The rural utilities we supply want to split up their 12 kV overhead lines, so I'd like us to build an outdoor, pole-mounted, three-phase vacuum circuit breaker with its own isolating blades. A crew on the ground must be able to see that the line is open: at least 180 mm between blade and contact. They work it with a hook stick, whose hook needs a 30 mm eye, at no more than 250 N (the standard's limit), or remotely on 220 V. With the supply dead it must still close and open by hand, and it must trip on overcurrent without any supply. Nobody may be able to draw the blades while the breaker is closed, or close it while they stand part way. It has to be ready to close again within 10 s.

Ratings are 630 A, 50 Hz, 20 kA breaking, 42 kV for a minute and 75 kV impulse, with 300 mm of creepage outdoors. No oil or gas filling. It lives in rain and dew, IP44, and a line may pull a terminal with 500 N. With levers and blades in any position it stays inside 1,150 x 900 x 1,050 mm high, and it weighs 160 kg at most. It bolts to the existing bracket: four M16 on 400 x 556 mm. Line lugs fit M20 studs, load and earth lugs are M12, and the 14-pin control plug sits in an M25 hole.

We'll make 1,500 a year, for 2,400 euros each. We're a switchgear works with a resin shop and a vacuum furnace. We have no press that could draw a tank, and only two fitters who can set mechanisms, so their work has to happen at a bench.

# The design

## What the fault, the lines and the hook stick ask

- **Fault.** 20 kA brings a 50 kA peak. With a contact spot of about 0.6 mm radius, the repulsion is 10⁻⁷ × 50,000² × ln(25/0.6) = 930 N. Each pole is held shut by a 1,190 N spring, and the air on the bellows adds 127 N.
- **Load.** At an estimated 150 µΩ a phase, 3 × 630² × 0.00015 = 179 W must leave through tank walls and conductors.
- **Line pull.** 500 N bends bushings and posts.
- **Hand.** 250 N on a ring 254 mm from the disconnector shaft gives 64 N m at its stops.

## Three choices that set the layout

| Choice | Option | At the brief's limits | Result |
|---|---|---|---|
| Insulation in the tank | Open air, 120 mm for 75 kV | 3 poles of 84 + 4 gaps of 120 = 732 mm; with walls, drive and feet 1,040 mm, over 900 | Out |
| | Epoxy troughs between laminate barriers | Tank 510 mm, overall 812 mm | Chosen |
| Closing | Electromagnet straight on the contacts | 22 J in 27 ms is 810 W, and it can't close with the supply dead | Out |
| | A spring drive for each pole | Works, but pays for three drives and three settings | Out on cost |
| | One spring drive, one main shaft | One setting | Chosen |
| Blades | Swing sideways | Turned 62.5°, phases 225 mm apart close to 104 mm | Out |
| | Swing up | Phases stay 225 mm apart; costs height | Chosen |

The lid is the chassis. Bushings, poles, main shaft, drive box and disconnector hang on it, and the tank is a plain welded tub that stays on the bracket when the lid is lifted.

## Closing 14 mm with a dead supply

The contacts open 10 mm, and the drive travels 3.7 mm further to load the contact springs. That takes 3 × 1,095 N × 3.7 mm = 12 J, and stretching the opening spring 545 N × 18 mm = 10 J. The closing spring gives (1,710 + 400)/2 N × 43.6 mm = 46 J, which leaves room for friction.

Its torque can't exceed 1,710 N × 22 mm = 38 N m. The gear motor delivers 14 × 3 × 0.95 = 40 N m. By hand, the 335 mm handle needs at most 112 N before friction, and each stroke advances the ratchet by 36°.

A cam drives the main shaft through a roller and links. One link hangs on a latch, which a half-shaft holds. Turning the half-shaft drops the latch wherever the cam stands, so a trip always wins over a closing. Coil, pull ring and overcurrent release all turn that half-shaft.

Three 600/1 A transformers on the line bushings power the overcurrent board, so it needs no battery.

## Blades that can't be drawn under load

Closing the breaker pulls a keyhole bar over two flats on the disconnector shaft. Flats of 19 mm in a slot of 19.6 mm let the shaft turn up to 3°. In the other direction, a cam on that shaft pushes a rod over the closing latch's finger while the blades stand part way.

Each blade is a pair of copper channels, 276 mm² together: 2.3 A/mm² in the run and 2.9 at the bolt holes.

The push rods that lift the blades are live at their upper ends. A ferrule with nut and eye bolt would have to end well below the swinging blades: with these open it would stand 145 mm from the load pad, and the rod would have about 250 mm of creepage. So each rod ends in one steel piece: a flat tongue that runs between the two blades, and a socket that clears their edges by 3 mm. This keeps 183 mm to the jaw. Four sheds on 220 mm of silicone make 220 + 4 × 26 = 324 mm of creepage.

## Materials and processes at 1,500 a year

| Pieces | Material | Process | What it asks of the shape |
|---|---|---|---|
| Tank, lid, drive box | 304, mostly 2 and 3 mm | Laser, brake, TIG; beads pressed in | Flat panels and plain folds, no drawn tub |
| Main bearing seat, pads | 304 | Machined on the welded lid | Stock left for one set-up |
| Bushing and post cores, troughs | Epoxy | Cast round inserts | Grooves and knurls that key the metal |
| Sheds | Silicone | Injected onto the cores | Rounded roots |
| Bushing flanges, 9,000 a year | A380 | Die casting | 3° draft |
| Interrupters | Alumina, Kovar, copper, copper-chromium | Vacuum brazing | Collars and spigots that centre end caps and contacts |
| Blades | Copper ETP | Sawn from drawn channel, silvered | Constant section |
| Disconnector frame | S355 and S235 | Laser, brake, sawn angle, galvanised | Box sections left open at their ends |
| Drive plates, links | S355 | Laser, holes finished, zinc | Flat parts on pins |
| Cam, latches, ratchet, pawls | 16MnCr5 | Laser, case-hardened; latches and pawls ground | Grinding stock on latch and pawl faces |

Sheet work replaces large tools, and the bushing flange has the volume to repay a die.

## Bought in

Gear motor, solenoids, auxiliary and limit switches, oil damper, bearings, shaft seal, terminals, control socket, lifting eyes and fasteners.

## Building it round two fitters

1. Weld tank, lid, box and frame; machine the lid. Cast the insulation and braze the interrupters.
2. Fit main shaft, damper and opening spring into the lid, then bushings and transformers.
3. Build each pole in its trough and bolt it to its two bushings.
4. Set the lid on its bench stand, which leaves the poles within reach; add frame, disconnector shaft and interlock.
5. Build, wire and set the drive between its two plates at the bench. Bolt the box to the lid and slide the drive in, centred on the main shaft's housing.
6. Fit door, posts, blades, push rods and lever. Still on the stand, set contact gap, wipe, blade stops and interlock. Then lower the lid onto the tank, bolt it down and test.

## Against the brief

| Target | Verdict |
|---|---|
| Visible gap 180 mm | Met: 205 mm from blade to jaw, 183 mm from the push rod's live socket; the 3 mm to spare there must be measured on each breaker as its blade stops are set |
| Hook eye 30 mm | Met: 35 mm in the lever, 59 mm in the pull rings |
| Hand force 250 N | To be tested: the lever is estimated at 240 N with greased contacts, and must become longer if it takes over 250 N; the charging handle takes 112 N before friction |
| Remote on 220 V; hand working with the supply dead | Provided by coils, rings and handle; to be tested |
| Trip without supply | To be tested |
| Blade and closing locks | Met by geometry: closing is barred from 0.5° off either end, and a closed breaker leaves up to 3° of lever play; strength against a forced lever to be tested |
| Ready in 10 s | Met: 190° at 44°/s is 4.3 s, plus at most 1.4 s until the motor's clutch finds a notch |
| 630 A, 20 kA | To be tested, for heating and breaking; the 50 kA peak's lift on the shut blades has to be worked out first |
| 42 kV, 75 kV impulse | To be tested |
| Creepage 300 mm | Met: bushings about 350, posts 380 and push rods 324 |
| No oil or gas filling | Met: air and vacuum insulate; the only oil is in the sealed damper |
| IP44, rain and dew | To be tested, also with dew on the tank's insulation, since only the drive box has a heater |
| 500 N line pull | To be tested. Bushing copper alone: 500 × 201/1,534 = 66 MPa. Post epoxy round its fitting: 500 × 156/4,207 = 19 MPa |
| 1,150 x 900 x 1,050 mm | Met: 1,004 x 812 x 920 over all movements |
| 160 kg | Estimated 140 kg; to be weighed |
| Bracket, lugs, control plug | Met: 18 mm wide slots at 400 x 556 mm, M20 studs, 13 mm holes for load lugs, M12 earth bolt, 14-pin socket in a 25.3 mm hole |
| 2,400 euros | Not costed; pieces and labour must be, before release. One drive, laser-cut sheet and no battery serve it |
| 1,500 a year, no drawn tank, bench setting | Output not shown: each fitter would have 750 breakers a year to set, and the hours for one are still to be found. The rest is met: the tank is folded and welded, and the drive is set between its plates. Contact gap, wipe, blade stops and interlock are set on the complete lid, on a bench stand that we have to build before series production |

The weak spots that stay open:

- The small tank makes the impulse level depend on epoxy screens rather than open air. The field round them should be calculated before the impulse test.
- Neighbouring blade bolts come within about 170 mm, against 120 mm for 75 kV; the impulse test has to cover this gap too.
- After closing, the charging shaft can fall back onto its holding pawl. The estimated 370 MPa in that pawl's bar needs a test, and before it a fatigue sum with the notch at the bar's shoulder.

design.py (build123d, millimetres) builds the pieces and their assembly, and ends with product, the parts list, where each made piece names the folder of its shop programs. Its other words: bodies: what moves as one, the first standing still; joins: how the copies of a body hold; joints: a tree, each at 0 in the pose drawn; stops: copies that meet at the end of a range; loops: pins that close a linkage; couples: gears, screws, belts and cables; followers: pushed along until they touch; springs: their two ends; order: each copy with the way it comes from, and how far; show: about six seconds of the product at work; stands: false if it is held, hung or bolted down; mounted: what a wall, door or bench holds; bends: pressed aside as the other moves; yearly: how many are made in a year; spec: the ratings, loads, sizes and flows of such a product; drives: what moves each axis; harnesses: wires and cables with their ends, holds and runs, cut to length; fills: oil, gas, sand, potting or vacuum in a vessel, not drawn. Part 1 of 8:

FILE: design.py
"""Outdoor 12 kV, 630 A, 20 kA tank vacuum circuit breaker with a side disconnector."""
import math
from functools import cache

from build123d import *


def polar(radius, angle, centre=(0, 0)):
    return (centre[0] + radius * math.cos(math.radians(angle)), centre[1] + radius * math.sin(math.radians(angle)))


def heading(a, b):
    return math.degrees(math.atan2(b[1] - a[1], b[0] - a[0]))


def knee(a, reach_a, b, reach_b):
    """Where two links from a and b meet, to the right of the line from a to b."""
    span = math.dist(a, b)
    spread = math.degrees(math.acos((reach_a**2 + span**2 - reach_b**2) / (2 * reach_a * span)))
    return polar(reach_a, heading(a, b) - spread, a)


# Tank. Pairs of numbers below are (x, z) unless named otherwise.
WALL = 3
TANK_X, TANK_Y = 215, 255  # half sizes
FOOT_H, FOOT_T, FOOT_X, FOOT_Y = 35, 4, 220, 296
FOOT_SLOTS = (400, 556)  # M16 bolts of the pole bracket
RIM_Z, RIM_T, RIM_X = 327, 4, 243
GASKET_T, STOP_D, STOP_T = 4, 12, 3  # 40 Shore A; a ring on each bolt stops the squeeze at a quarter
RIM_BOLTS = [(s * 230, 87 * k) for s in (-1, 1) for k in range(-3, 4)]
END_BOLTS = [(x, s * 267.5) for s in (-1, 1) for x in (-135, -45, 45, 135)]
BEAD_Z, BEAD_FRAME, BEAD_REACH, BEAD_W, BEAD_H, BEAD_TAPER = 174, (67, 45), (180, 120), 15, 4, 48
EARTH_AT, EARTH_BOSS_L = (-TANK_X, -210, 92), 18
DRAIN_D, DRAIN_BOSS = 20, (40, 20, 12)  # the boss as (outside, thread, height)
CARRIER_H, CARRIER_T, RATING_T, RATING_RIVETS = 10, 1.5, 1, (90, 46)
BARRIER_Y, BARRIER_T, BARRIER_Z, TAB_X, TAB_T, TAB_HOLE_Z = (-238, -82, 82, 238), 3, (46, 350), 130, 6, 58
LINER_X, LINER_TOP = 196, 378  # the liners reach up into the lid, and screen the flanges too

# Lid
LID_Y, EAVES_Z, RIDGE_Y, SLOPE = 280, 410, 102, 8
LID_Z = RIM_Z + 2 * RIM_T + STOP_T
RIDGE_Z = EAVES_Z + (LID_Y - RIDGE_Y) * math.tan(math.radians(SLOPE))
BUSHING_X, BUSHING_Y = 128, 191
SEAT_W, SEAT_H, SEAT_T, SEAT_BORE = 118, 8, 2, 58
FLANGE_W, FLANGE_T, FLANGE_STUDS = 94, 5, 72
STUD_COLLARS, SEAL_STOP = {8: (10, 2.5), 6: (12, 1.5)}, (15, 11, STOP_T)  # a welded stud's foot as (diameter, height), and the ring that clears it
DRIVE_SCREWS, BOX_SCREW = [(-186, 396), (-177, 351), (96, 378), (96, 352)], (-38, 396)  # the last keeps the box on while the drive is out
BOX_BOSSES = [*DRIVE_SCREWS, BOX_SCREW]
CONDUIT, CONDUIT_Y, EYE_BOSS_L, EYE_SEAL = (54, 355), (LID_Y - 5, LID_Y + 35), 13, (8, 3.55)  # the O-ring as (bore, cord)
LEAD_X, LEAD_YS, LEAD_DROP, GROMMET = -45, (-95, -20, 85, 160), 33, (16, 21)  # the grommet as (groove, outside)
CROSSING_X, CROSSING_Y, CROSSING_DROP = 27, 228, 14  # where the transformers' cables pass over the main shaft
CT_CABLE_D, CT_CABLE_R = 5, 4  # the cables, and the circle on which they lie in grommets and seals
FRAME_BOLTS = [(s * y, z) for y, z in ((70, 357), (258, 357), (258, 398)) for s in (-1, 1)]  # (y, z)
RIB_Y, RIB_T, RIB_H = 64, 4, 25  # outer faces of the roof's ribs
CHEEK_T = 8  # of the cheek that carries the disconnector

# Bushing, along its axis from the lid's face
FLANGE_Z = SEAT_H + STOP_T
COLLAR_Z, TRUNK_TOP, STUD_TOP, CORE_END, TONGUE_Z = 20, 202, 246, -150, -190
CONDUCTOR_D, TONGUE_T, TONGUE_TOP, CORE_R = 25, 14, -156, 19
LAP_ZS, LAP_HOLE, LAP_EDGE, LAP_PLATE_T, LAP_SHIM_T = (226, 250), 10.5, 13, 10, 2  # heights of a lap's two bolts over the floor
STUD_L, STUD_RELIEF = STUD_TOP - TRUNK_TOP - 1, (16.4, 4)  # the relief as (diameter, width)
STUD_START = STUD_TOP - STUD_L + STUD_RELIEF[1]
BUSHING_SHEDS = [(52, 41), (88, 50), (124, 41), (160, 50)]  # (height, radius)
CORE_TAPER = [(21, CORE_END), (27, -65)]  # (radius, height)
BOOT_R, BOOT_T, BOOT_NECK, BOOT_END, BOOT_NOTCH = 40, 3, (-145, -125), -176, (32, -160)  # the notch as (width, top)
CAP_Z, CAP_H, CAP_T = 183, 65, 1.5
CT_R, CT_BORE, CT_H, CT_STUDS, CT_EAR_T = 52, 30, 52, 132, 12

# Poles, drawn open
POLE_Y = BUSHING_Y + TONGUE_Z * math.sin(math.radians(SLOPE))
POLE_Z, GAP, STEM_D, CONTACT_D, CONTACT_T = 145, 10, 25, 50, 10
TERMINAL_X, TERMINAL_T, TERMINAL_TOP = -BUSHING_X + TONGUE_T / 2, 10, 264
HANGER_X, HANGER_T, HANGER_HALF, HANGER_Z = BUSHING_X + TONGUE_T / 2 + LAP_SHIM_T, 15, 35, (208, 230)
HANGER_SCREWS, INSERT_D, INSERT_L, INSERT_THREAD = [(s * 27, 220) for s in (-1, 1)], 14, 18, 12  # the screws as (y, z)
INSERT_GROOVE = (11, 8, 11)  # (diameter, from, to)
GUIDE_CHEEK_X, GUIDE_CHEEK_T, TRUNNION_SLOT = 112, 5, 10
TERMINAL_SCREWS = [(s * 13, 182) for s in (-1, 1)]  # (y, z); both lie over the stem, far from the floor
ENVELOPE_X, ENVELOPE_L, ENVELOPE_R, END_CAP_H, END_CAP_T = -91, 120, 45, 12, 1
ENVELOPE_PILOT, ENVELOPE_RIDGE = (41, 1), (36, 44)  # (radius, height) of the collar at each end, and of the ridge's middle
CONTACT_X, BELLOWS_X, STEM_END = -52, -19, 66
FOILS, FOIL_T, FOIL_W, FOIL_BEND, FOIL_STEP_Z = 30, 6, 40, 12, 192
CONTACT_SPRING_X, CROSSHEAD_X, CROSSHEAD_L, CROSSHEAD_H, CROSSHEAD_BORE, TRUNNION_L = 82, 136, 20, 32, 12.2, 17.5
TROUGH_R, TROUGH_T, TROUGH_BACK, TROUGH_HOOD, TROUGH_END = 57, 8, 14, 50, 178
GUTTER_D, GUTTER_DEPTH, SPOUT = 6, 1, (12, 11)  # the spout as (diameter, length)
CHANNEL_HALF, CHANNEL_END, ACCESS_D = 15, 168, 28
BELL, BELL_PIN, BELL_Y, BELL_T, ROD_T, ROD_W = (129, 190), (46, 205), 23, 5, 12, 28
SLEEVE_T, SLEEVE_RIBS, SLEEVE_RIB_T, SLEEVE_REACH = 3, range(27, 123, 19), 3, 14

# Main shaft
MAIN, MAIN_SWING, MAIN_CRANK, MAIN_D, JOURNAL_D, SQUARE = (0, 376), 30, 46, 30, 25, 17
CRANK_PIN, MAIN_CRANK_T = polar(MAIN_CRANK, -MAIN_SWING / 2, MAIN), 5
FORK_Y = ROD_T / 2 + 0.2 + MAIN_CRANK_T  # outer faces of a pair of cranks
BEARING_Y, BEARING_SEAT, BEARING_SHOULDER, BEARING_W = (-192, 253), 46.98, 42, 12  # the shaft's shoulders; N7 seat for the 6005 that locates it
FLOATING_SEAT = (47.02, BEARING_W + 1)  # H7 seat, as (diameter, depth), in which the other 6005 slides
OPENING_Y, DAMPER_Y, LEVER_R = -91, 40, 35
LEVER_ANGLE = 90 - MAIN_SWING / 2
LEVER_PIN = polar(LEVER_R, LEVER_ANGLE, MAIN)
OPENING_ANCHOR, DAMPER_X = (170, LEVER_PIN[1]), 40
HOOK_PIN_D, HOOK_PIN_L, HOOK_NECK = 12, 34, (8, 27, 6)  # the neck as (diameter, distance from the welded end, width)
PAD_Z, BLOCK_SCREWS = 404, 76
COUPLING_Y, INTERLOCK_Y, INTERLOCK_T, INTERLOCK_PLAY, INTERLOCK_PIN_L, LUG_T = 289, 290, 6, 2.5, 20, 8  # the play takes the welded frames' scatter
COUPLING_D, COUPLING_L, SQUARE_L, SQUARE_PLAY, SQUARE_ROUND, SQUARE_LEAD, BLOCK_T, BLOCK_EAR = 35, 22, 11, 0.1, 22.5, 2, 20, 15
MAIN_ENDS, OUTPUT_START = (BEARING_Y[0] - BEARING_W, COUPLING_Y - 0.25), COUPLING_Y + 0.25
NOSE_D, NOSE_L, NOSE_WINDOW, NOSE_DRAIN, PILOT_D, PILOT_L = 44, 27.5, (8, 4.5), (14, 13), 38, 6.5  # the window as (floor, start), the drain as (diameter, place)
PILOT_SEAL, PILOT_GROOVE, PILOT_SEAL_Y = (21.5, 2), (21.6, 2.65), 303.5  # the O-ring as (bore, cord), its groove as (diameter, width)

# Drive box
BOX_X, BOX_Y, BOX_Z, BOX_T = (-212, 126), (305, 471), (190, 440), 2
DOOR_Y, DOOR_T, DOOR_RIM, DOOR_GASKET_T, WINDOW_T = 475.8, 1.5, 14, 4, 2
DOOR_SCREWS = [(x, z) for x in (-203, 117) for z in (199, 427)]  # no hinges: the open disconnector's lever stands before the door
DOOR_BOSS_L, DOOR_SPIGOT, DOOR_THREAD, OPENING_CORNER = 18, 10, 12, 22
WINDOW, WINDOW_SIZE, POINTER_SIGHT = (-26, 356), (146, 116), (0, 350)
SOCKET_AT, SOCKET_THREAD, SOCKET_CUP = (10, 445), 9, 3  # (x, y), and the lengths of its thread and solder cups
SOCKET_PINS = [polar(8.2, 36 * k) for k in range(10)] + [polar(3.2, 45 + 90 * k) for k in range(4)]
TIE_BRIDGE, TIE_WINDOW = (22, 6), (14, 3)  # as (length, height)
RISER_X, RISER_Y, RISER_ZS, FLOOR_TIE_X = 114, 423, (250, 322), 72  # the socket's loom and its tie bridges, on the right wall and the floor
CT_TIE, CT_TIE_SLOPE = (420, 394), 35  # the bridge for the transformers' cables on that wall, as (y, z)
STRAP, STRAP_Y, BOX_EARTH_Z, LUG_L, LUG_PALM = (-186, 350), 440, 275, 22, 1  # earth studs of door and box

# Spring drive, drawn open and charged
PLATE_T, DISC_T, GEAR_T = 6, 12, 12
REAR, FRONT = BOX_Y[0] + BOX_T + PLATE_T, 409  # inner faces of the plates
FACE = FRONT + PLATE_T
CRANK_Y = FACE + 0.2 + DISC_T  # outer face of the spring crank
PLATE_X, PLATE_Z, PRESS, PIN_PRESS = (-198, 106), (205, 428), 0.04, 0.03  # press fits over 10, and up to 10
PILLARS, PILLAR_THREAD = [(-64, 417), (94, 417), (94, 266), (38, 217), (-88, 217)], 18
RESET_Y, GEAR_Y, LEVER_Y, CAM_Y, PROP_Y, ARM_Y, RATCHET_Y, SPRING_Y, CLOSING_Y = 324, 330, 332, 354, 371, 382, 394, 400, 449
CAM, CAM_BASE, CAM_DWELL, CAM_T, CAM_RISE, CAM_NOSE, CAM_PLAY, ROLLER_R = (-95, 329), 18, 46, 12, (16, 160), -20, 0.4, 11  # the rise in degrees of the shaft
OUTPUT_R, OUTPUT_ANGLE, LINK_L, ROCKER_L, LINK_T = 65, -108, 54, 50, 4
OUTPUT_PIN = polar(OUTPUT_R, OUTPUT_ANGLE, MAIN)
ROLLER_LATCHED = knee(CAM, CAM_BASE + ROLLER_R, OUTPUT_PIN, LINK_L)
ROLLER_CLOSED = knee(CAM, CAM_DWELL + ROLLER_R, polar(OUTPUT_R, OUTPUT_ANGLE + MAIN_SWING, MAIN), LINK_L)
ROLLER_TRIPPED = knee(CAM, CAM_DWELL + ROLLER_R, OUTPUT_PIN, LINK_L)
ROCKER_LATCHED = knee(ROLLER_LATCHED, ROCKER_L, ROLLER_CLOSED, ROCKER_L)
LATCH, HALF_SHAFT, SHAFT_D, TRIP_SWING = (-3, 236), (25, 284), 14, 22
LATCH_RESET = 1.5  # degrees that the trip latch falls back from the half-shaft, so that this is free to turn in front of it
HALF_RIDE = 17  # degrees short of rest at which the half-shaft, let go, rides on the tripped latch's rim
LATCH_ARM, LATCH_ANGLE = math.dist(LATCH, ROCKER_LATCHED), heading(LATCH, ROCKER_LATCHED) - LATCH_RESET
LATCH_SWING = math.ceil(heading(LATCH, knee(ROLLER_TRIPPED, ROCKER_L, LATCH, LATCH_ARM)) % 360 - LATCH_ANGLE)
ROCKER_PIN = polar(LATCH_ARM, LATCH_ANGLE, LATCH)
ROLLER = knee(OUTPUT_PIN, LINK_L, ROCKER_PIN, ROCKER_L)
LATCH_R, LATCH_TAIL, LATCH_PAD = 55, 3, 10
LATCH_BITE, LATCH_LAND = 2, 0.7  # how far the half-shaft's edge, and the line on which the latch lies on it, stand in from the latch's rim
RACE_D, RACE_CUP, RACE_SEAT = 10, 14, (18, 22)  # needle bearings HK 1010 of half-shaft, closing latch and stop roller; their seat as (diameter, flange)
STOP_ROLLER_R, STOP_ANGLE, STOP_R, PROP_L, PROP_SWING = 34, 70, 10, 81, 14
ROLLER_SEAT, ROLLER_COLLAR = 10, 6
PAWL_SEATS, PAWL_BORES, PAWL_HUBS, PAWL_BAR = (10, 14), (10, 16), (10, 13), (18, 12)  # driving pawl, holding pawl; the latter's bar as (diameter, rear spigot)
STOP_ROLLER = polar(STOP_ROLLER_R, STOP_ANGLE, CAM)
PROP, PROP_T = polar(PROP_L, STOP_ANGLE + 90, STOP_ROLLER), 8
CROSS_PIN, CROSS_PIN_ANGLES = (4, 22), (212, 293)  # through the hubs of closing latch and trip latch
HEEL, HEEL_PIN, DOG_R, DOG_PIN = polar(29, 270, PROP), (8, 35), 32, (6, 18)  # the pins as (diameter, length)
BLOCKER_Y, BLOCKER_T, BLOCKER_LIFT, BLOCKER_PLAY, BLOCKER_BORE, BLOCKER_TUBE = CAM_Y - CAM_T - 0.2, 6, 4, 0.5, 28, (32, 28.1)
FINGER_ROOM = 2  # under the blocking rod; the blocker's play lets the closing latch's finger rise 0.9
CLOSE_ARM, CLOSE_COIL_ARM, TRIP_ARM, TRIP_COIL_ARM, ARM_HALF = 35, 20, 45, 30, 6  # at friction 0.2 the latches let go at 20 and 35 N from their solenoids
CLOSE_PULL, TRIP_PULL, PULL_JOINT, PULL_END = polar(CLOSE_ARM, 200, PROP), polar(TRIP_ARM, 180, HALF_SHAFT), 223, 170
SETTING_ARM, SETTING_ANGLE, SETTING_GAP, SETTING_SCREW = 28, -15, 7, (5, 25)  # the screw as (thread, length); a turn of it is 0.2 of bite
SETTING_TIP = polar(ARM_HALF, SETTING_ANGLE - 90, polar(SETTING_ARM, SETTING_ANGLE, HALF_SHAFT))
SPRING_ANCHOR, SPRING_CRANK, PAST_CENTRE, CRANK_DISC = (83, 232), 22, 10, 32
STRUT_D, STRUT_EYE, STRUT_T, STRUT_FLAT, STRUT_COLLAR, STRUT_SEAT = 40, 26, 12, (-13, 15), 20, 14
STRUT_ROD, STRUT_TUBE, STRUT_BORE = 120, 130, (16, 72)  # the bore as (diameter, depth)
STRUT_VENT = STRUT_TUBE - STRUT_BORE[1] + 3
STRUT_CAGE = round((math.dist(CAM, SPRING_ANCHOR) + SPRING_CRANK) / 2, 1)  # a pin through rod and tube holds the spent spring while the strut is fitted
SPRING_ANGLE = heading(CAM, SPRING_ANCHOR) + PAST_CENTRE
SPRING_PIN = polar(SPRING_CRANK, SPRING_ANGLE, CAM)
MODULE, BACKLASH, GEAR_TEETH, PINION_TEETH, MOTOR_ANGLE, MOTOR_Y, MOTOR_EARS, MOTOR_PLATE_T = 2, 0.08, 72, 24, 238, 342.5, 38, 4
MOTOR = polar(MODULE * (GEAR_TEETH + PINION_TEETH) / 2, MOTOR_ANGLE, CAM)
MOTOR_POSTS = [polar(MOTOR_EARS, MOTOR_ANGLE + s * 90, MOTOR) for s in (-1, 1)]
PINION_ANGLE = MOTOR_ANGLE * (1 + GEAR_TEETH / PINION_TEETH) + 180 / PINION_TEETH
RATCHET_TEETH, RATCHET_ROOT, RATCHET_TIP, RATCHET_T, PAWL_T, ARM_T, ARM_SEAT = 60, 37, 40, 12, 10, 8, 28
PAWL_RS, PAWL_ANGLES, PAWL_LEADS, PAWL_PLAY = (54, 85), (110, 268), (38, 50), 0.3  # driving pawl, holding pawl
PAWL_ARMS, PAWL_NOSES = [(14, 0), (20, 90)], (8, 11)  # their tails as (length, angle), and the heights of their faces
PAWL_LIFTS = (4.5, 0.8)  # out of their seats, when the spring is charged
RETURN_SPAN, RESET_SPAN, POST_D, POST_NECK = 34, 44, 4, 2.6
PAWL_PIVOTS = [polar(r, angle, CAM) for r, angle in zip(PAWL_RS, PAWL_ANGLES)]
PAWL_TAILS = [polar(reach, angle + way - lift, pivot) for pivot, angle, lift, (reach, way) in zip(PAWL_PIVOTS, PAWL_ANGLES, PAWL_LIFTS, PAWL_ARMS)]
PAWL_ANCHORS = [knee(PAWL_TAILS[0], RETURN_SPAN, CAM, PAWL_RS[0] + PAWL_ARMS[0][0]), polar(RETURN_SPAN, 90, PAWL_TAILS[1])]
HANDLE_ANGLE, HANDLE_L, HANDLE_W, HANDLE_SWING, HANDLE_SCREWS = 162.5, 335, 18, 40, (66, 96)  # six teeth, and 2 degrees for each pawl to drop
HANDLE_TAIL, HANDLE_ANCHOR = (52, 330), (-56, 213)  # the tail as (radius, angle)
PROP_POST, TRIP_POST, LATCH_POST = polar(28, 90, PROP), polar(20, 180, HALF_SHAFT), polar(20, 60, LATCH)
FRONT_POSTS = [PAWL_ANCHORS[1], polar(RETURN_SPAN, 0, PROP_POST), polar(RETURN_SPAN, 90, TRIP_POST), HANDLE_ANCHOR]
LATCH_ANCHOR = polar(RESET_SPAN, -15, LATCH_POST)
LEVER_STOP, STOP_BAR, BUFFER = (8, 24), (12, 8), (20, 16)  # (diameter, length); the bar as (diameter, spigots)
LEVER_STOPS = [polar(ARM_HALF + LEVER_STOP[0] / 2, angle + side, polar(reach, angle, centre)) for centre, reach, angle, side in (
    (PROP, 16, 90, -90), (PROP, 21, 90 + PROP_SWING, 90), (HALF_SHAFT, 28, 90 + TRIP_SWING, 90))]
LATCH_STOPS = [polar(beside, angle + 90, polar(reach, angle, centre)) for centre, reach, angle, beside in (  # reset, tripped, and the closing stroke's end
    (LATCH, 30, LATCH_TAIL, -STOP_BAR[0] / 2), (LATCH, 32, LATCH_ANGLE + LATCH_SWING, 10 + BUFFER[0] / 2), (MAIN, 44, OUTPUT_ANGLE + MAIN_SWING, 20.7))]
COIL_W, COIL_L, COIL_NOSE, COIL_YOKE, COIL_EARS, COIL_EAR_T = 38, 56, 5, 4, [(0, 13), (-66, 13)], 4
COIL_RUN, COIL_SPACER_L = 3, 18  # a plunger runs free, and strikes its lever; the closing solenoid stands clear of the gear
COIL_AXIS, COIL_WINDING, ARMATURE_D, ARMATURE_L, PUSH_PIN, COIL_STROKE = 15, 29, 18, 37, (5, 34), 15  # the pin as (diameter, length)
COIL_OUTLET, MOTOR_OUTLET, HEATER_OUTLET, OUTLET_L = (-54, 9), (-60, 112), (7.5, 5), 3  # of the leads; the motor's as (angle, height), the heater's as (side, height)
TAB, AUX_HALF, AUX_TAB_X, AUX_WAFERS = (4.8, 0.8, 7), 22, 9, (12, 20, 28, 36)  # flat tabs 4.8 x 0.8, DIN 46244
SWITCH_END, SWITCH_TABS, DOOR_SWITCH_END, DOOR_TABS = 20.8, {"NC": -7, "NO": -12.5, "COM": -18}, -7, {"COM": DOOR_Y - 22, "NO": DOOR_Y - 12}
AUX_SCREWS, LOBE_R, LOBE_LIFT, SETTING_SLOT = 58, 6, 2.5, (7.5, 4.5)
SWITCH_ROLLER_R, SWITCH_PRESSED, SWITCH_T, SWITCH_HOLES = 2.4, 2, 10.3, [(-4.2, -7.3), (18, -17.6)]  # microswitch DIN 41635 A
SWITCH, SLIDE_T, SLIDE_SLOTS = polar(CRANK_DISC + SWITCH_ROLLER_R + SWITCH_PRESSED, 270, CAM), 4, [(-6, -29), (20, -29)]
DOOR_SWITCH, DOOR_SWITCH_HOLES, DOOR_PRESSED = (76, 297), [(-3, DOOR_Y - 18), (17, DOOR_Y - 18)], 4.5  # it switches at 3, and bottoms at 6
BRACKET_X, BRACKET_T, BRACKET_H, BRACKET_HOLES = (-9, 23), 3, 24, [(-1, -17), (15, -17)]
COUNTER, COUNTER_Y, COUNTER_H, COUNTER_SIGHT, COUNTER_HOLES = (-48, 381), (444, 470), 24, (7, 15), [(-4, 439), (18, 439)]  # the holes as (x, y)
COUNTER_PLUNGER, COUNTER_PLUNGER_L, COUNTER_STROKE = (30.5, 464, 13), 20, 5  # its tip as (x, y, z)
POINTER_L, POINTER_TAIL, FLAG_D, FLAG_T = 45, 24, 26, 2
HEATER, HEATER_L, HEATER_EARS = (-54, 240), 50, 60
RAIL, RAIL_L, TERMINALS, TERMINAL_W, BLOCK_H, END_CLAMP_W = (65, 368), 118, 15, 6.2, 46, 8
RELAY_TERMINALS, RECTIFIER_TERMINAL, EARTH_TERMINALS, FUSE_TERMINAL = (0, 1), 2, (3, 12), 4  # places on the rail, from below
PLAIN_TERMINALS, CT_TERMINALS = (5, 6, 7, 8, 9, 10, 11), (13, 14, 15)
BLOCK_CLAMPS, RELAY_CLAMPS = [(21, 25), (13, 39)], [(32, 19), (26, 31), (20, 43)]  # their mouths as (reach from the rail's middle, height)
JUMPER_X, JUMPER_POLES, JUMPER_PRONG = 2.5, 4, (2, 10)  # the prong as (diameter, length)
JUMPERS = [(FUSE_TERMINAL, 1), (PLAIN_TERMINALS[0], -1), (EARTH_TERMINALS[1], 1)]  # line, neutral and star point, as (first place, shaft); the outer shaft reaches the lower level
CLIP_EAR, CLIP_BORES, MOUNT_H, TRUNK_X = 9, (8, 6), 5, 27
CABLE_CLIPS = [((15, 262), 180), ((-28, 421), 270)]  # where the bundle lies, and the way to the screw
LEAD_CLIPS = [((-19, 336), 90), ((-33, 303), 180), ((-8, 209), 90), ((-68, 209), 90)]
FRONT_TIES, BACK_TIES = [((TRUNK_X, 311), 0), ((TRUNK_X, 368), 0), ((44, 296), 270), ((90, 303), 90)], [((-42, 405), 90), ((58, 375), 0)]
PLATE_GROMMETS, PLATE_GROMMET, PLATE_GROMMET_BORE = [(19, 413), (38, 350), (36, 417)], (9, 13), 6  # closing, trip and release solenoid; the grommet as (groove, outside)
BOARD, BOARD_SIZE, BOARD_T, BOARD_HOLES, BOARD_POST_L = (-125, 397), (100, 60), 1.6, (88, 50), 10
BOARD_INPUT, BOARD_OUTPUT = (44.5, -5.6), (44.5, 10.8)  # its terminals, from its middle
RING_D, RING_WIRE, RING_HOLE, BAR_T, PULL_T, LEVER_T = 64, 5, 7, 6, 3, 6
HANDLE_Y, HANDLE_SLOT_Y, PULL_Y = ARM_Y + BAR_T - 0.1, (ARM_Y - 1, ARM_Y + BAR_T + 1), LEVER_Y + PULL_T + 0.3
RELEASE_Y, TAIL_Y = SPRING_Y - 4.5, PULL_Y - PULL_T
SPRING_WINDOW = [(-22, 274), (10, 274), (10, 311), (-3, 311), (-3, 330), (-22, 330)]  # pliers hook the half-shaft's spring through it

# Disconnector
PHASE_PITCH = 225
FRAME_Y, FRAME_Z, FRAME_T, FRAME_LIP, FRAME_DEPTH, RAIL_X, RAIL_W, RAIL_DEPTH, RAIL_BEND = 278, 423, 5, 25, 78, 430, 40, 50, 7.5
BRACE_T, BRACE_INSET, BRACE_GAP, DOUBLER_T, GUSSET_Y, GUSSET_T = 3, 3, 32, 10, 241, 15  # the gap takes a socket on each post's bolt
CORNER_PAD = (20, 38, 10)
AXLE, AXLE_D, AXLE_FLATS, AXLE_SWING, AXLE_START, CENTRE_HOLE = (288, 383), 25, 19, 70, -292, 7
LEVER_AT, LEVER_HALF, LEVER_REACH, LEVER_SCREWS = 510, 238, 254, (48, 28)  # y of the lever's near face
LEVER_RING = (40, 5)  # across its centre line, and its rod
HAND_ANGLE = 180 - AXLE_SWING / 2
SECTOR_Y, SECTOR_STOP_R, SECTOR_EDGE = 272, 34, 195
TOGGLE_Y, TOGGLE_R, TOGGLE_LUG, TOGGLE_SEATS = -114, 35, (405, 383), (21, 31)
TOGGLE_D, TOGGLE_T, TOGGLE_FLAT, TOGGLE_BORE = 18, 10, (-10, 19), (8, 22)  # the bore as (diameter, depth)
TOGGLE_PIN = polar(TOGGLE_R, -AXLE_SWING / 2, AXLE)
STOP_LOBE, STOP_LOBE_R, STOP_BLOCK_T, STOP_SCREW_L = (-16, 25), 7, 15, 35  # the toggle crank's upper lobe as it meets its screw
HINGE, BLADE_ANGLE, BLADE_L, BLADE_H, BLADE_LIP, BLADE_T, JAW_T = (174, 651), -3, 292, 36, 8, 3, 12
BLADE_HEEL, BLADE_SPRING_L, BLADE_FOLLOW = 14, 16, 0.75
ROD_ARM, JAW_ARM, LIFT_R, LIFT_ANGLE, LIFT_Y = 94, 242, 86, -3, -6.2
ROD_FOOT, ROD_HEAD, JAW_BOLT = polar(LIFT_R, LIFT_ANGLE, AXLE), polar(ROD_ARM, BLADE_ANGLE, HINGE), polar(JAW_ARM, BLADE_ANGLE, HINGE)
FERRULE_Z, FERRULE_L, ROD_SHEDS = 22, 48, [(66, 30), (114, 30), (162, 30), (210, 30)]
ROD_D, ROD_SOCKET, FERRULE_THREAD, EYE_BOLT_L = 14, 20, 21, 40
ROD_TONGUE = (34, 40, 58)  # from the blade pin's axis to the end of the flats, to the silicone, and to the socket's mouth
ROD_WAIST = (FERRULE_Z + FERRULE_L, math.dist(ROD_FOOT, ROD_HEAD) - ROD_TONGUE[2])  # the bare core between ferrule and tongue
PIN_L, PIN_GRIP, PIN_HOLE, SPLIT_PIN_D, SPLIT_PIN_ANGLE = 26, 18.3, 21.8, 3.2, 70
CLAMP_W, CLAMP_H, CLAMP_T, CLAMP_SCREWS, CLAMP_GAP, CLAMP_EDGE = 50, 28, 15, 34, 1, 1.5
NECK_H, NECK_L, EYE_W = 21, 12, 28  # of the hinge clamp's tongue
FORGE_DRAFT, FORGE_STOCK, FORGED_TONGUES = 3, 3, (14, 25)  # stock at the parting; the upright and the leaning tongue as forged
POST_X, POST_H, POST_SCREWS = 450, 177, 25
FITTING_KEY, FITTING_THREADS = [(19, 18), (10, 18), (10, 24), (13, 24), (13, 31, 2), (0, 31)], {12: 18, 6: 11}  # half section; depths
POST_SHEDS = [(27, 50), (54, 41), (81, 50), (108, 41), (135, 50)]
PAD_W, PAD_T, PAD_END, PAD_HOLES = 40, 6, 85, (36, 71)  # from the post's axis; holes 13 for M12 lugs

# Closing interlock, along a line from the operating shaft's axis to the closing latch; it falls toward the outside, and sheds rain
BLOCKING_Y, BLOCKING_WAY, BLOCKING_D, BLOCKING_LIFT, LOBE_RIM, LOBE_RAMP = PROP_Y - PROP_T / 2, 177, 9.95, 5, 50, 45
DOME_R, DOME_H, DOME_THREAD = 6.25, 15, 11  # cap nut DIN 1587 M8
DOME_TIP = LOBE_RIM - BLOCKING_LIFT
TAPPET_START, TAPPET_THREAD, TAPPET_TUBE, TAPPET_TUBE_D = DOME_TIP + 7, 18, (76, 168), 18
BLOCKING_ENDS, BLOCKING_LUGS, BLOCKING_SEAT, LUG_TENON = (181.3, 398), (250, 368), 214, (12, 4)  # the tenon as (width, length)
BLOCKING_CLIPS = (BLOCKING_SEAT - 3, BLOCKING_LUGS[0] + PLATE_T + 1)

# Free lengths and wires of the springs
BLADE_FREE, TOGGLE_FREE, CONTACT_FREE = 21, 48.5, 63
OPENING_FREE, CLOSING_FREE, RETURN_FREE, HANDLE_FREE, RESET_FREE, BLOCKING_FREE, CLUTCH_FREE = 142, 198, 30, 74, 39, 54, 10
OPENING_WIRE, RETURN_WIRE, HANDLE_WIRE, RESET_WIRE = 4.5, 0.9, 1.6, 1.4

PITCHES = {3: 0.5, 4: 0.7, 5: 0.8, 6: 1, 8: 1.25, 10: 1.5, 12: 1.75, 20: 2.5}
CORE_DRILLS = {3: 2.5, 4: 3.3, 5: 4.2, 6: 5, 8: 6.8, 10: 8.5, 12: 10.2}
WELD_PLAY = 0.2  # of a cut hole on the shaft that it is welded to
ROOT_R = 0.5  # of the inside corners of hardened pieces

PHASES = (-1, 0, 1)
SIDES = (-1, 1)
X, Y, Z = Vector(1, 0, 0), Vector(0, 1, 0), Vector(0, 0, 1)
CUT = Mode.SUBTRACT
STANDING = (Align.CENTER, Align.CENTER, Align.MIN)


# ---------------------------------------------------------------- places

def spot(point, y):
    return (point[0], y, point[1])


def at(point, y, angle=0):
    """A piece drawn as seen from the front, with its z toward the viewer."""
    return Pos(spot(point, y)) * Rot(90, 0, 0) * Rot(0, 0, angle)


def away(point, y, angle=0):
    """The same, turned over about its own x."""
    return at(point, y, angle) * Rot(180, 0, 0)


def along(a, b, y, start=0):
    """A piece whose z runs from a toward b."""
    return Pos(spot(a, y)) * Rot(0, 90 - heading(a, b), 0) * Pos(0, 0, start)


def blocking_point(reach):
    return polar(reach, BLOCKING_WAY, AXLE)


def on_blocking_line(reach):
    return along(AXLE, blocking_point(1), BLOCKING_Y, reach)


def rightward(x, y, z):
    return Pos(x, y, z) * Rot(0, 90, 0)


def leftward(x, y, z):
    return Pos(x, y, z) * Rot(0, -90, 0)


def roof_place(x, y):
    run = max(abs(y) - RIDGE_Y, 0)
    return Pos(x, y, RIDGE_Z - run * math.tan(math.radians(SLOPE))) * Rot(math.copysign(SLOPE, -y) if run else 0, 0, 0)


def on_roof(x, phase):
    return roof_place(x, phase * BUSHING_Y)


def corners(width, height, centre=(0, 0)):
    return [(centre[0] + i * width / 2, centre[1] + j * height / 2) for i in SIDES for j in SIDES]


OVER = Rot(180, 0, 0)
BUSHINGS = [on_roof(s * BUSHING_X, p) for s in SIDES for p in PHASES]
TRIP_TIP = (HALF_SHAFT[0] + ARM_HALF + COIL_RUN, HALF_SHAFT[1] + TRIP_COIL_ARM)
COILS = [away((PROP[0] + ARM_HALF + COIL_RUN, PROP[1] + CLOSE_COIL_ARM), REAR + COIL_SPACER_L, 180), away(TRIP_TIP, REAR, 180), at(TRIP_TIP, FRONT, 180)]
COIL_SCREWS = [place * Pos(*ear, COIL_EAR_T) for place in COILS for ear in COIL_EARS]
SETTING = along(SETTING_TIP, polar(1, SETTING_ANGLE - 90, SETTING_TIP), RELEASE_Y - LEVER_T / 2)
EARTH_STUDS = [Plane((BOX_X[0] + BOX_T, STRAP_Y, STRAP[1]), x_dir=-Z, z_dir=X).location, at(STRAP, DOOR_Y, -90),
               Plane((BOX_X[1] - BOX_T, STRAP_Y, BOX_EARTH_Z), x_dir=Z, z_dir=-X).location]
EARTH_LUGS = [place * Pos(0, 0, STUD_COLLARS[6][1]) for place in EARTH_STUDS]
LEAD_HOLDERS = [roof_place(LEAD_X, y) * at((0, -WALL - LEAD_DROP), WALL / 2) for y in LEAD_YS]
SHORT_HOLDERS = [roof_place(s * CROSSING_X, CROSSING_Y) * Rot(0, 0, 90 * s) * at((0, -WALL - CROSSING_DROP), WALL / 2) for s in SIDES]
TIE_BRIDGES = [Plane(foot, x_dir=way, z_dir=way.cross(up)).location * Pos(0, 0, -WALL / 2) for foot, way, up in (
    ((FLOOR_TIE_X, RISER_Y, BOX_Z[0] + BOX_T), X, Z), *[((BOX_X[1] - BOX_T, RISER_Y, z), Z, -X) for z in RISER_ZS],
    ((BOX_X[1] - BOX_T, *CT_TIE), Vector(0, *polar(1, CT_TIE_SLOPE)), -X))]
TIE_MOUNTS = [away(p, FACE, way) for p, way in FRONT_TIES] + [at(p, FRONT, way) for p, way in BACK_TIES]


# ---------------------------------------------------------------- features

def block(xs, ys, zs, mode=Mode.ADD):
    with Locations((min(xs), min(ys), min(zs))):
        Box(abs(xs[1] - xs[0]), abs(ys[1] - ys[0]), abs(zs[1] - zs[0]), align=Align.MIN, mode=mode)


def boss(d, start, way, length, mode=Mode.ADD):
    with Locations(Plane(start, z_dir=way).location):
        Cylinder(d / 2, length, align=STANDING, mode=mode)


def drill(d, start, way, depth):
    boss(d, start, way, depth, CUT)


def blind_thread(d, start, way, depth):
    """The core hole runs on two pitches under the thread."""
    drill(d, start, way, depth)
    drill(CORE_DRILLS[d], start, way, depth + 2 * PITCHES[d])


def holes(d, *points):
    with Locations(*points):
        Circle(d / 2, mode=CUT)


def panel(xs, ys, radius=0, mode=Mode.ADD):
    with Locations((sum(xs) / 2, sum(ys) / 2)):
        if radius:
            RectangleRounded(xs[1] - xs[0], ys[1] - ys[0], radius, mode=mode)
        else:
            Rectangle(xs[1] - xs[0], ys[1] - ys[0], mode=mode)


def outline(points, plane=Plane.XY):
    """A closed sketch through (u, v) or (u, v, corner radius)."""
    flat = [p[:2] for p in points]
    if sum(a[0] * b[1] - b[0] * a[1] for a, b in zip(flat, flat[1:] + flat[:1])) < 0:
        flat.reverse()
    with BuildSketch(plane) as sketch:
        Polygon(*flat, align=None)
        for point in points:
            if len(point) == 3:
                fillet(sketch.vertices().sort_by_distance((*point[:2], 0))[0], point[2])
    return sketch.sketch


def turn(*points, mode=Mode.ADD):
    """Revolves a half section of (radius, z) about z."""
    revolve(outline(points, Plane.XZ), Axis.Z, mode=mode)


def arm(a, radius_a, b, radius_b, mode=Mode.ADD):
    """Two round ends and their tangents, in the open sketch."""
    way, flare = heading(a, b), math.degrees(math.acos((radius_a - radius_b) / math.dist(a, b)))
    with BuildSketch() as sketch:
        with BuildLine():
            near = ThreePointArc(*[polar(radius_a, way + t, a) for t in (flare, 180, -flare)])
            far = ThreePointArc(*[polar(radius_b, way + t, b) for t in (-flare, 0, flare)])
            Line(near @ 1, far @ 0)
            Line(far @ 1, near @ 0)
        make_face()
    add(sketch.sketch, mode=mode)


def inside_corners(face):
    return [v for v in face.vertices() if sum(face.is_inside((*polar(0.1, a, (v.X, v.Y)), 0)) for a in range(0, 360, 15)) > 13]


def folded(points, t, plane, radius=None):
    """Section of a bent sheet: one face runs through the points, the metal lies to its left."""
    radius = radius or t
    ways = [heading(a, b) for a, b in zip(points, points[1:])]
    face, back = [points[0]], [polar(t, ways[0] + 90, points[0])]
    for point, before, after in zip(points[1:], ways, ways[1:]):
        bend = (after - before + 180) % 360 - 180
        face.append((*point, radius + t * (bend > 0)))
        back.append((*polar(t / math.cos(math.radians(bend / 2)), before + bend / 2 + 90, point), radius + t * (bend < 0)))
    return outline([*face, points[-1], polar(t, ways[-1] + 90, points[-1]), *back[::-1]], plane)


def shed_line(sheds, trunk, rise):
    """The outside of a row of weather sheds, from the bottom up."""
    return [p for z, r in sheds for p in ((trunk, z + 1, 2.5), (r, z - 1.5, 1), (r, z + 1.5, 1.2), (trunk, z + rise, 4))]


@cache
def sleeve(outer, bore, length):
    """Washers, spacers, rings, and springs as plain tubes."""
    with BuildPart() as part:
        with BuildSketch():
            Circle(outer / 2)
            Circle(bore / 2, mode=CUT)
        extrude(amount=length)
    return part.part


def coil(outer, wire, length):  # its turns are drawn as a plain tube
    return sleeve(outer, outer - 2 * wire, length)


def hook_reach(neck, wire):
    """From a pin's axis to the middle of the wire that lies in its neck."""
    return (neck + wire) / 2 + 0.02


def hooked_coil(outer, wire, pins, neck):
    """A tension spring, hooked over two pins that far apart; its length counts to the middle of the hooks' wire."""
    mean, length = outer - wire, pins + 2 * hook_reach(neck, wire)
    with BuildPart() as part:
        add(Pos(0, 0, mean) * coil(outer, wire, length - 2 * mean))
        for z, s in ((mean / 2, 1), (length - mean / 2, -1)):
            with BuildLine(Plane.XZ) as hook:
                Line((mean / 2 - wire / 10, z + s * (mean / 2 + wire)), (mean / 2 - wire / 10, z - s * wire / 10))
                JernArc(hook.line @ 1, (0, 0, -s), mean / 2 - wire / 10, -s * 230)
            with BuildSketch(Plane(hook.line @ 0, z_dir=Z)):
                Circle(wire / 2)
            sweep(path=hook.line)
        block((-outer, outer), (-outer, outer), (0, length), Mode.INTERSECT)
    return part.part


def flat_link(length, radii, bores, t, hub=0):
    with BuildPart() as part:
        with BuildSketch():
            arm((0, 0), radii[0], (length, 0), radii[1])
            if hub:
                Circle(hub)
            holes(bores[0], (0, 0))
            holes(bores[1], (length, 0))
        extrude(amount=t)
    return part.part


def tapped_boss(d, length, thread):
    with BuildPart() as part:
        Cylinder(d / 2, length, align=STANDING)
        chamfer(part.edges().sort_by(Axis.Z)[-1], 1)
        drill(thread, (0, 0, length), -Z, length)
    return part.part


@cache
def wire_ring(d, wire):
    with BuildPart() as part:
        Torus(d / 2, wire / 2)
    return part.part


# ---------------------------------------------------------------- standard parts

HEX = {5: (8, 3.5, 4.7), 6: (10, 4, 5.2), 8: (13, 5.3, 6.8), 10: (16, 6.4, 8.4), 12: (18, 7.5, 10.8), 20: (30, 12.5, 18)}  # flats, head, nut
WASHERS = {3: (7, 3.2, 0.5), 4: (9, 4.3, 0.8), 5: (10, 5.3, 1), 8: (16, 8.4, 1.6), 10: (20, 10.5, 2), 12: (24, 13, 2.5), 20: (37, 21, 3)}
LOCK_WASHERS = {4: (7, 4.1, 1.2), 5: (8.8, 5.1, 1.6), 6: (9.9, 6.1, 1.6), 8: (12.7, 8.1, 2), 12: (21.1, 12.2, 2.5)}
CONICAL_WASHERS = {6: (14, 6.4, 1.5), 10: (23, 10.5, 2.5), 12: (29, 13, 3)}
WIDE_WASHERS = {4: (12, 4.3, 1), 8: (24, 8.4, 2)}
SOCKET_HEADS = {3: (5.5, 2.5), 4: (7, 3), 5: (8.5, 4), 6: (10, 5), 8: (13, 6), 10: (16, 8), 12: (18, 10)}  # head, key
CLIPS = {6: (4, 9, 0.7), 10: (8, 16, 1), 12: (9, 18.5, 1.1), 15: (12, 23, 1.3)}  # by pin: groove, outside, thickness


def hexagon(flats, z=0):
    with BuildSketch(Plane.XY.offset(z)) as sketch:
        RegularPolygon(flats / 2, 6, major_radius=False)
    return sketch.sketch


def hex_body(flats, height):
    extrude(hexagon(flats), height)
    r, c = flats / 2, flats * 0.06
    turn((0, 0), (r - 0.1, 0), (r * 1.2, c), (r * 1.2, height - c), (r - 0.1, height), (0, height), mode=Mode.INTERSECT)


@cache
def bolt(d, length):
    with BuildPart() as part:
        hex_body(*HEX[d][:2])
        boss(d, (0, 0, 0), -Z, length)
    return part.part


@cache
def nut(d, height=None, insert=0):
    with BuildPart() as part:
        hex_body(HEX[d][0], height or HEX[d][2])
        if insert:
            boss(HEX[d][0] - 1, (0, 0, HEX[d][2]), Z, insert)
        Hole(d / 2)
    return part.part


def washer(d):
    return sleeve(*WASHERS[d])


def lock_washer(d):
    return sleeve(*LOCK_WASHERS[d])


def on_washer(d, kind=WASHERS):
    return Pos(0, 0, kind[d][2])


@cache
def cap_screw(d, length):
    with BuildPart() as part:
        turn((0, -length), (d / 2, -length), (d / 2, 0), (SOCKET_HEADS[d][0] / 2, 0), (SOCKET_HEADS[d][0] / 2, d), (0, d))
        extrude(hexagon(SOCKET_HEADS[d][1], d), -0.55 * d, mode=CUT)
    return part.part


@cache
def circlip():
    with BuildPart() as part:
        add(sleeve(31, 23.9, 1.2))
        block((-1.5, 1.5), (-16, 0), (0, 1.2), CUT)
    return part.part


def set_screw(d, length):
    with BuildPart() as part:
        turn((0, -length), (d / 3, -length), (d / 2, d / 6 - length), (d / 2, 0), (0, 0))
        extrude(hexagon(d / 2), -0.6 * d, mode=CUT)
    return part.part


@cache
def dowel(d, length):
    with BuildPart() as part:
        Cylinder(d / 2, length, align=STANDING)
        chamfer(part.edges().filter_by(GeomType.CIRCLE), d / 12)
    return part.part


@cache
def weld_stud(d, length):
    """As welded, with its collar."""
    with BuildPart() as part:
        Cylinder(d / 2, length, align=STANDING)
        chamfer(part.edges().sort_by(Axis.Z)[-1], d / 12)
        boss(STUD_COLLARS[d][0], (0, 0, 0), Z, STUD_COLLARS[d][1])
    return part.part


@cache
def anchor_post(length):
    """DIN 1469, about its neck: its grooves throw up ridges that grip the hole."""
    with BuildPart() as part:
        add(Pos(0, 0, 4 - length) * dowel(POST_D + 0.08, length))
        Torus(POST_NECK / 2 + 1, 1, mode=CUT)
    return part.part


def pin_line(d, start, grip, play=0.06):
    """A pin that runs in a reamed hole, with the groove for its clip, as a half section."""
    (groove, _, t), r, z = CLIPS[d], (d - play) / 2, start + grip
    width = t + 0.05
    return [(r, start), (r, z), (groove / 2, z), (groove / 2, z + width), (r, z + width), (r, z + t + 1.5), (r - 0.5, z + t + 2), (0, z + t + 2)]


def stud_line(seat_d, seat, collar_d, collar, d, grip, play=0.06):
    """The same behind a collar, with a seat under z = 0."""
    return [(0, -seat), (seat_d / 2 - 0.3, -seat), (seat_d / 2, 0.8 - seat), (seat_d / 2, 0), (collar_d / 2, 0), (collar_d / 2, collar), *pin_line(d, collar, grip, play)]


@cache
def clevis_pin(d, grip):
    with BuildPart() as part:
        turn((0, -2.5), (d / 2 + 2, -2.5), (d / 2 + 2, 0), *pin_line(d, 0, grip))
    return part.part


@cache
def holed_pin(length=PIN_L):
    with BuildPart() as part:
        turn((0, -3), (7, -3, 1), (7, 0), (4.97, 0), (4.97, length - 1), (4, length), (0, length))
        drill(SPLIT_PIN_D, (-5, 0, PIN_HOLE + length - PIN_L), X, 10)
    return part.part


@cache
def split_pin():
    """ISO 1234, along x, with its legs spread."""
    r, half = SPLIT_PIN_D / 2 - 0.1, 5.2
    with BuildPart() as part:
        boss(2 * r, (-half, 0, 0), X, 2 * half + 0.5)
        with Locations((half + 2.2, 0, 0)):
            Torus(2.2, 0.8)
        for s in SIDES:
            with BuildSketch(Plane.YZ.offset(-half)):
                Circle(r)
                panel(sorted((0, 2 * s * r)), (-2 * r, 2 * r), mode=Mode.INTERSECT)
            extrude(amount=9, dir=(*polar(1, 180 - s * 45), 0))
    return part.part


@cache
def clip(d):
    groove, outer, t = CLIPS[d]
    with BuildPart() as part:
        with BuildSketch():
            Circle(outer / 2)
            Circle(groove / 2, mode=CUT)
            panel((0, outer), (-0.42 * groove, 0.42 * groove), mode=CUT)
        extrude(amount=t)
    return part.part


def grommet(groove, outer, t):
    r = groove / 2
    turn((0, -3), (r - 0.4, -3), (r + 0.6, 0), (r, 0), (r, t), (outer / 2, t), (outer / 2, t + 2, 1.5), (0, t + 2))


@cache
def lead_grommet():
    with BuildPart() as part:
        grommet(*GROMMET, WALL)
        with PolarLocations(CT_CABLE_R, 3, 90):
            Hole(CT_CABLE_D / 2)
    return part.part


@cache
def plate_grommet():
    with BuildPart() as part:
        grommet(*PLATE_GROMMET, PLATE_T)
        Hole(PLATE_GROMMET_BORE / 2)
    return part.part


@cache
def wrapped_bush(bore, outer, length):
    r, seat = bore / 2, (outer + PRESS) / 2
    with BuildPart() as part:
        turn((r + 0.3, 0), (seat, 0), (seat, length), (r + 0.3, length), (r, length - 0.3), (r, 0.3))
    return part.part

@cache
def key(width, height, floor, length):
    with BuildPart() as part:
        with BuildSketch(Plane.YZ.offset(floor)):
            SlotOverall(length, width, rotation=90)
        extrude(amount=height)
    return part.part


@cache
def eye_bolt(length):
    """DIN 444 M10, eye along y, shank along z."""
    with BuildPart() as part:
        Sphere(10)
        Box(20, 11.7, 20, mode=Mode.INTERSECT)
        boss(10, (0, 0, 6), Z, length - 6)
        drill(10, (0, -6, 0), Y, 12)
    return part.part


@cache
def lifting_eye():
    """DIN 580 M8."""
    with BuildPart() as part:
        turn((0, -13), (4, -13), (4, 0), (10, 0), (10, 3), (7, 7), (0, 7))
        with Locations((0, 0, 19)):
            Torus(14, 4, rotation=(0, 90, 0))
    return part.part


# ---------------------------------------------------------------- tank

def bead(width, z, mode):
    """The stiffening bead: a rectangle with a diagonal from each corner."""
    (a, b), (u, v) = BEAD_FRAME, BEAD_REACH
    runs = [((-a, s * b), (a, s * b)) for s in SIDES] + [((s * a, -b), (s * a, b)) for s in SIDES]
    runs += [((i * a, j * b), (i * u, j * v)) for i in SIDES for j in SIDES]
    with BuildSketch(Plane.XY.offset(z)) as sketch:
        for start, end in runs:
            arm(start, width / 2, end, width / 2)
    extrude(sketch.sketch, BEAD_H, taper=BEAD_TAPER, mode=mode)


def tank_wall(half):
    with BuildPart() as part:
        block((-half, half), (FOOT_H + WALL - BEAD_Z, RIM_Z - BEAD_Z), (-WALL, 0))
        bead(BEAD_W, 0, Mode.ADD)
        bead(BEAD_W - 2 * WALL * math.tan(math.radians(90 - BEAD_TAPER) / 2), -WALL, CUT)
    return part.part


@cache
def make_tank_side():
    return tank_wall(TANK_Y)


@cache
def make_tank_end():
    return tank_wall(TANK_X - WALL)


def make_tank_floor():
    with BuildPart() as part:
        Box(2 * TANK_X, 2 * TANK_Y, WALL, align=STANDING)
        Hole(DRAIN_D / 2)
    return part.part


def make_drain_boss():  # hangs under the floor, so that the breather's mouth is the tank's lowest point
    return sleeve(*DRAIN_BOSS)


def breather():
    """Lets the tank breathe and drain through a sintered disc."""
    with BuildPart() as part:
        hex_body(24, 10)
        boss(20, (0, 0, 0), -Z, 10)
        drill(12, (0, 0, -10), Z, 14)
        drill(12, (0, 0, 10), -Z, 3)
    return part.part


@cache
def make_foot():
    toe = FOOT_Y - TANK_Y
    with BuildPart() as part:
        extrude(folded([(toe, FOOT_T), (0, FOOT_T), (0, FOOT_H), (-45, FOOT_H)], FOOT_T, Plane.YZ, 5), FOOT_X, both=True)
        with BuildSketch():
            with Locations(*[(s * FOOT_SLOTS[0] / 2, FOOT_SLOTS[1] / 2 - TANK_Y) for s in SIDES]):
                SlotOverall(22, 18)  # for M16
        extrude(amount=FOOT_T, mode=CUT)
    return part.part


def rim_frame(t, hole):
    with BuildPart() as part:
        with BuildSketch():
            RectangleRounded(2 * RIM_X, 2 * LID_Y, 4)
            RectangleRounded(2 * (TANK_X - WALL), 2 * (TANK_Y - WALL), 2, mode=CUT)
            holes(hole, *RIM_BOLTS, *END_BOLTS)
        extrude(amount=t)
    return part.part


@cache
def make_rim_flange():
    return rim_frame(RIM_T, 9)


def make_rim_gasket():
    return rim_frame(GASKET_T, STOP_D + 1)


def make_earth_boss():
    return tapped_boss(25, EARTH_BOSS_L, 12)  # M12 earth bolt


def make_plate_carrier():
    with BuildPart() as part:
        extrude(folded([(35, 0), (35, CARRIER_H), (-35, CARRIER_H), (-35, 0)], CARRIER_T, Plane.YZ), 57, both=True)
        with Locations(*corners(*RATING_RIVETS)):
            Hole(1.55)
    return part.part


def make_rating_plate():
    with BuildPart() as part:
        with BuildSketch():
            RectangleRounded(102, 58, 3)
            holes(3.1, *corners(*RATING_RIVETS))
        extrude(amount=RATING_T)
    return part.part


@cache
def rivet():
    with BuildPart() as part:
        turn((0, -4.3), (1.4, -4), (2.6, -2.5), (1.5, -2.5), (1.5, 0), (2.6, 0), (1.4, 1.5), (0, 1.8))
    return part.part


@cache
def make_barrier_tab():
    hole = TAB_HOLE_Z - FOOT_H - WALL
    with BuildPart() as part:
        extrude(outline([(-15, -hole), (15, -hole), (15, 10, 8), (-15, 10, 8)]), TAB_T)
        Hole(2.5)
    return part.part


def halving_slot(u, edge):
    """Barriers and liners cross in slots that reach halfway."""
    arm((u, sum(BARRIER_Z) / 2), BARRIER_T / 2 + 0.1, (u, edge), BARRIER_T / 2 + 0.1, CUT)


@cache
def make_phase_barrier():
    with BuildPart() as part:
        with BuildSketch():
            panel((-LINER_X - 9, LINER_X + 9), BARRIER_Z, 4)
            for s in SIDES:
                halving_slot(s * LINER_X, BARRIER_Z[1])
            holes(6.6, *[(s * TAB_X, TAB_HOLE_Z) for s in SIDES])
        extrude(amount=BARRIER_T)
    return part.part


@cache
def make_wall_liner():
    with BuildPart() as part:
        with BuildSketch():
            panel((BARRIER_Y[0] - 10, BARRIER_Y[-1] + 10), (BARRIER_Z[0], LINER_TOP), 4)
            for y in BARRIER_Y:
                halving_slot(y, BARRIER_Z[0])
        extrude(amount=BARRIER_T)
    return part.part


# ---------------------------------------------------------------- lid

ROOF_LINE = [(LID_Y, LID_Z), (LID_Y, EAVES_Z), (RIDGE_Y, RIDGE_Z), (-RIDGE_Y, RIDGE_Z), (-LID_Y, EAVES_Z), (-LID_Y, LID_Z)]
ROOF_BEND = 4


def ceiling(y):
    """Height of the roof's underside on its slopes."""
    return RIDGE_Z - WALL / math.cos(math.radians(SLOPE)) - (abs(y) - RIDGE_Y) * math.tan(math.radians(SLOPE))


def make_lid_roof():
    with BuildPart() as part:
        extrude(folded(ROOF_LINE, WALL, Plane.YZ, ROOF_BEND), TANK_X, both=True)
        with Locations(*BUSHINGS):
            Cylinder(35, 10, mode=CUT)
        with Locations(*[on_roof(0, s) for s in SIDES]):
            Cylinder(8, 10, mode=CUT)  # the O-ring under each lifting eye lies here
        drill(NOSE_D + WELD_PLAY, spot(MAIN, LID_Y), -Y, WALL)
        drill(20.2, spot(CONDUIT, LID_Y), -Y, WALL)
    return part.part


def lid_cheek(t, bolts):
    end, ridge = LID_Y - WALL, RIDGE_Y - WALL * math.tan(math.radians(SLOPE / 2))
    half = [(end, LID_Z), (end, ceiling(end), ROOF_BEND), (ridge, RIDGE_Z - WALL, ROOF_BEND)]
    with BuildPart() as part:
        extrude(outline(half + [(-p[0], *p[1:]) for p in half[::-1]], Plane.YZ), t)
        for y, z in bolts:
            drill(8.5, (0, y, z), X, t)
    return part.part


def make_left_cheek():
    return lid_cheek(WALL, [])


def make_right_cheek():
    return lid_cheek(CHEEK_T, FRAME_BOLTS)


@cache
def make_roof_rib():  # takes the blows of damper and opening spring to the cheeks
    left, right, snipe = WALL - TANK_X, TANK_X - CHEEK_T, 6
    with BuildPart() as part:
        extrude(outline([(left, -RIB_H), (right, -RIB_H), (right, -snipe), (right - snipe, 0), (left + snipe, 0), (left, -snipe)]), RIB_T)
    return part.part


@cache
def make_bushing_seat():
    with BuildPart() as part:
        with BuildSketch():
            RectangleRounded(SEAT_W, SEAT_W, 13)
        extrude(amount=SEAT_H)
        fillet(part.edges().group_by(Axis.Z)[-1], 6)
        offset(amount=-SEAT_T, openings=part.faces().sort_by(Axis.Z)[0])
        Hole(SEAT_BORE / 2)
    return part.part


@cache
def make_eye_boss():
    return tapped_boss(22, EYE_BOSS_L, 8)


@cache
def make_box_boss(stock=0):  # faced on the welded lid, square to the main shaft's bore
    return sleeve(20, 10, BOX_Y[0] - LID_Y + stock)


def make_conduit():
    return sleeve(20, 16, CONDUIT_Y[1] - CONDUIT_Y[0])
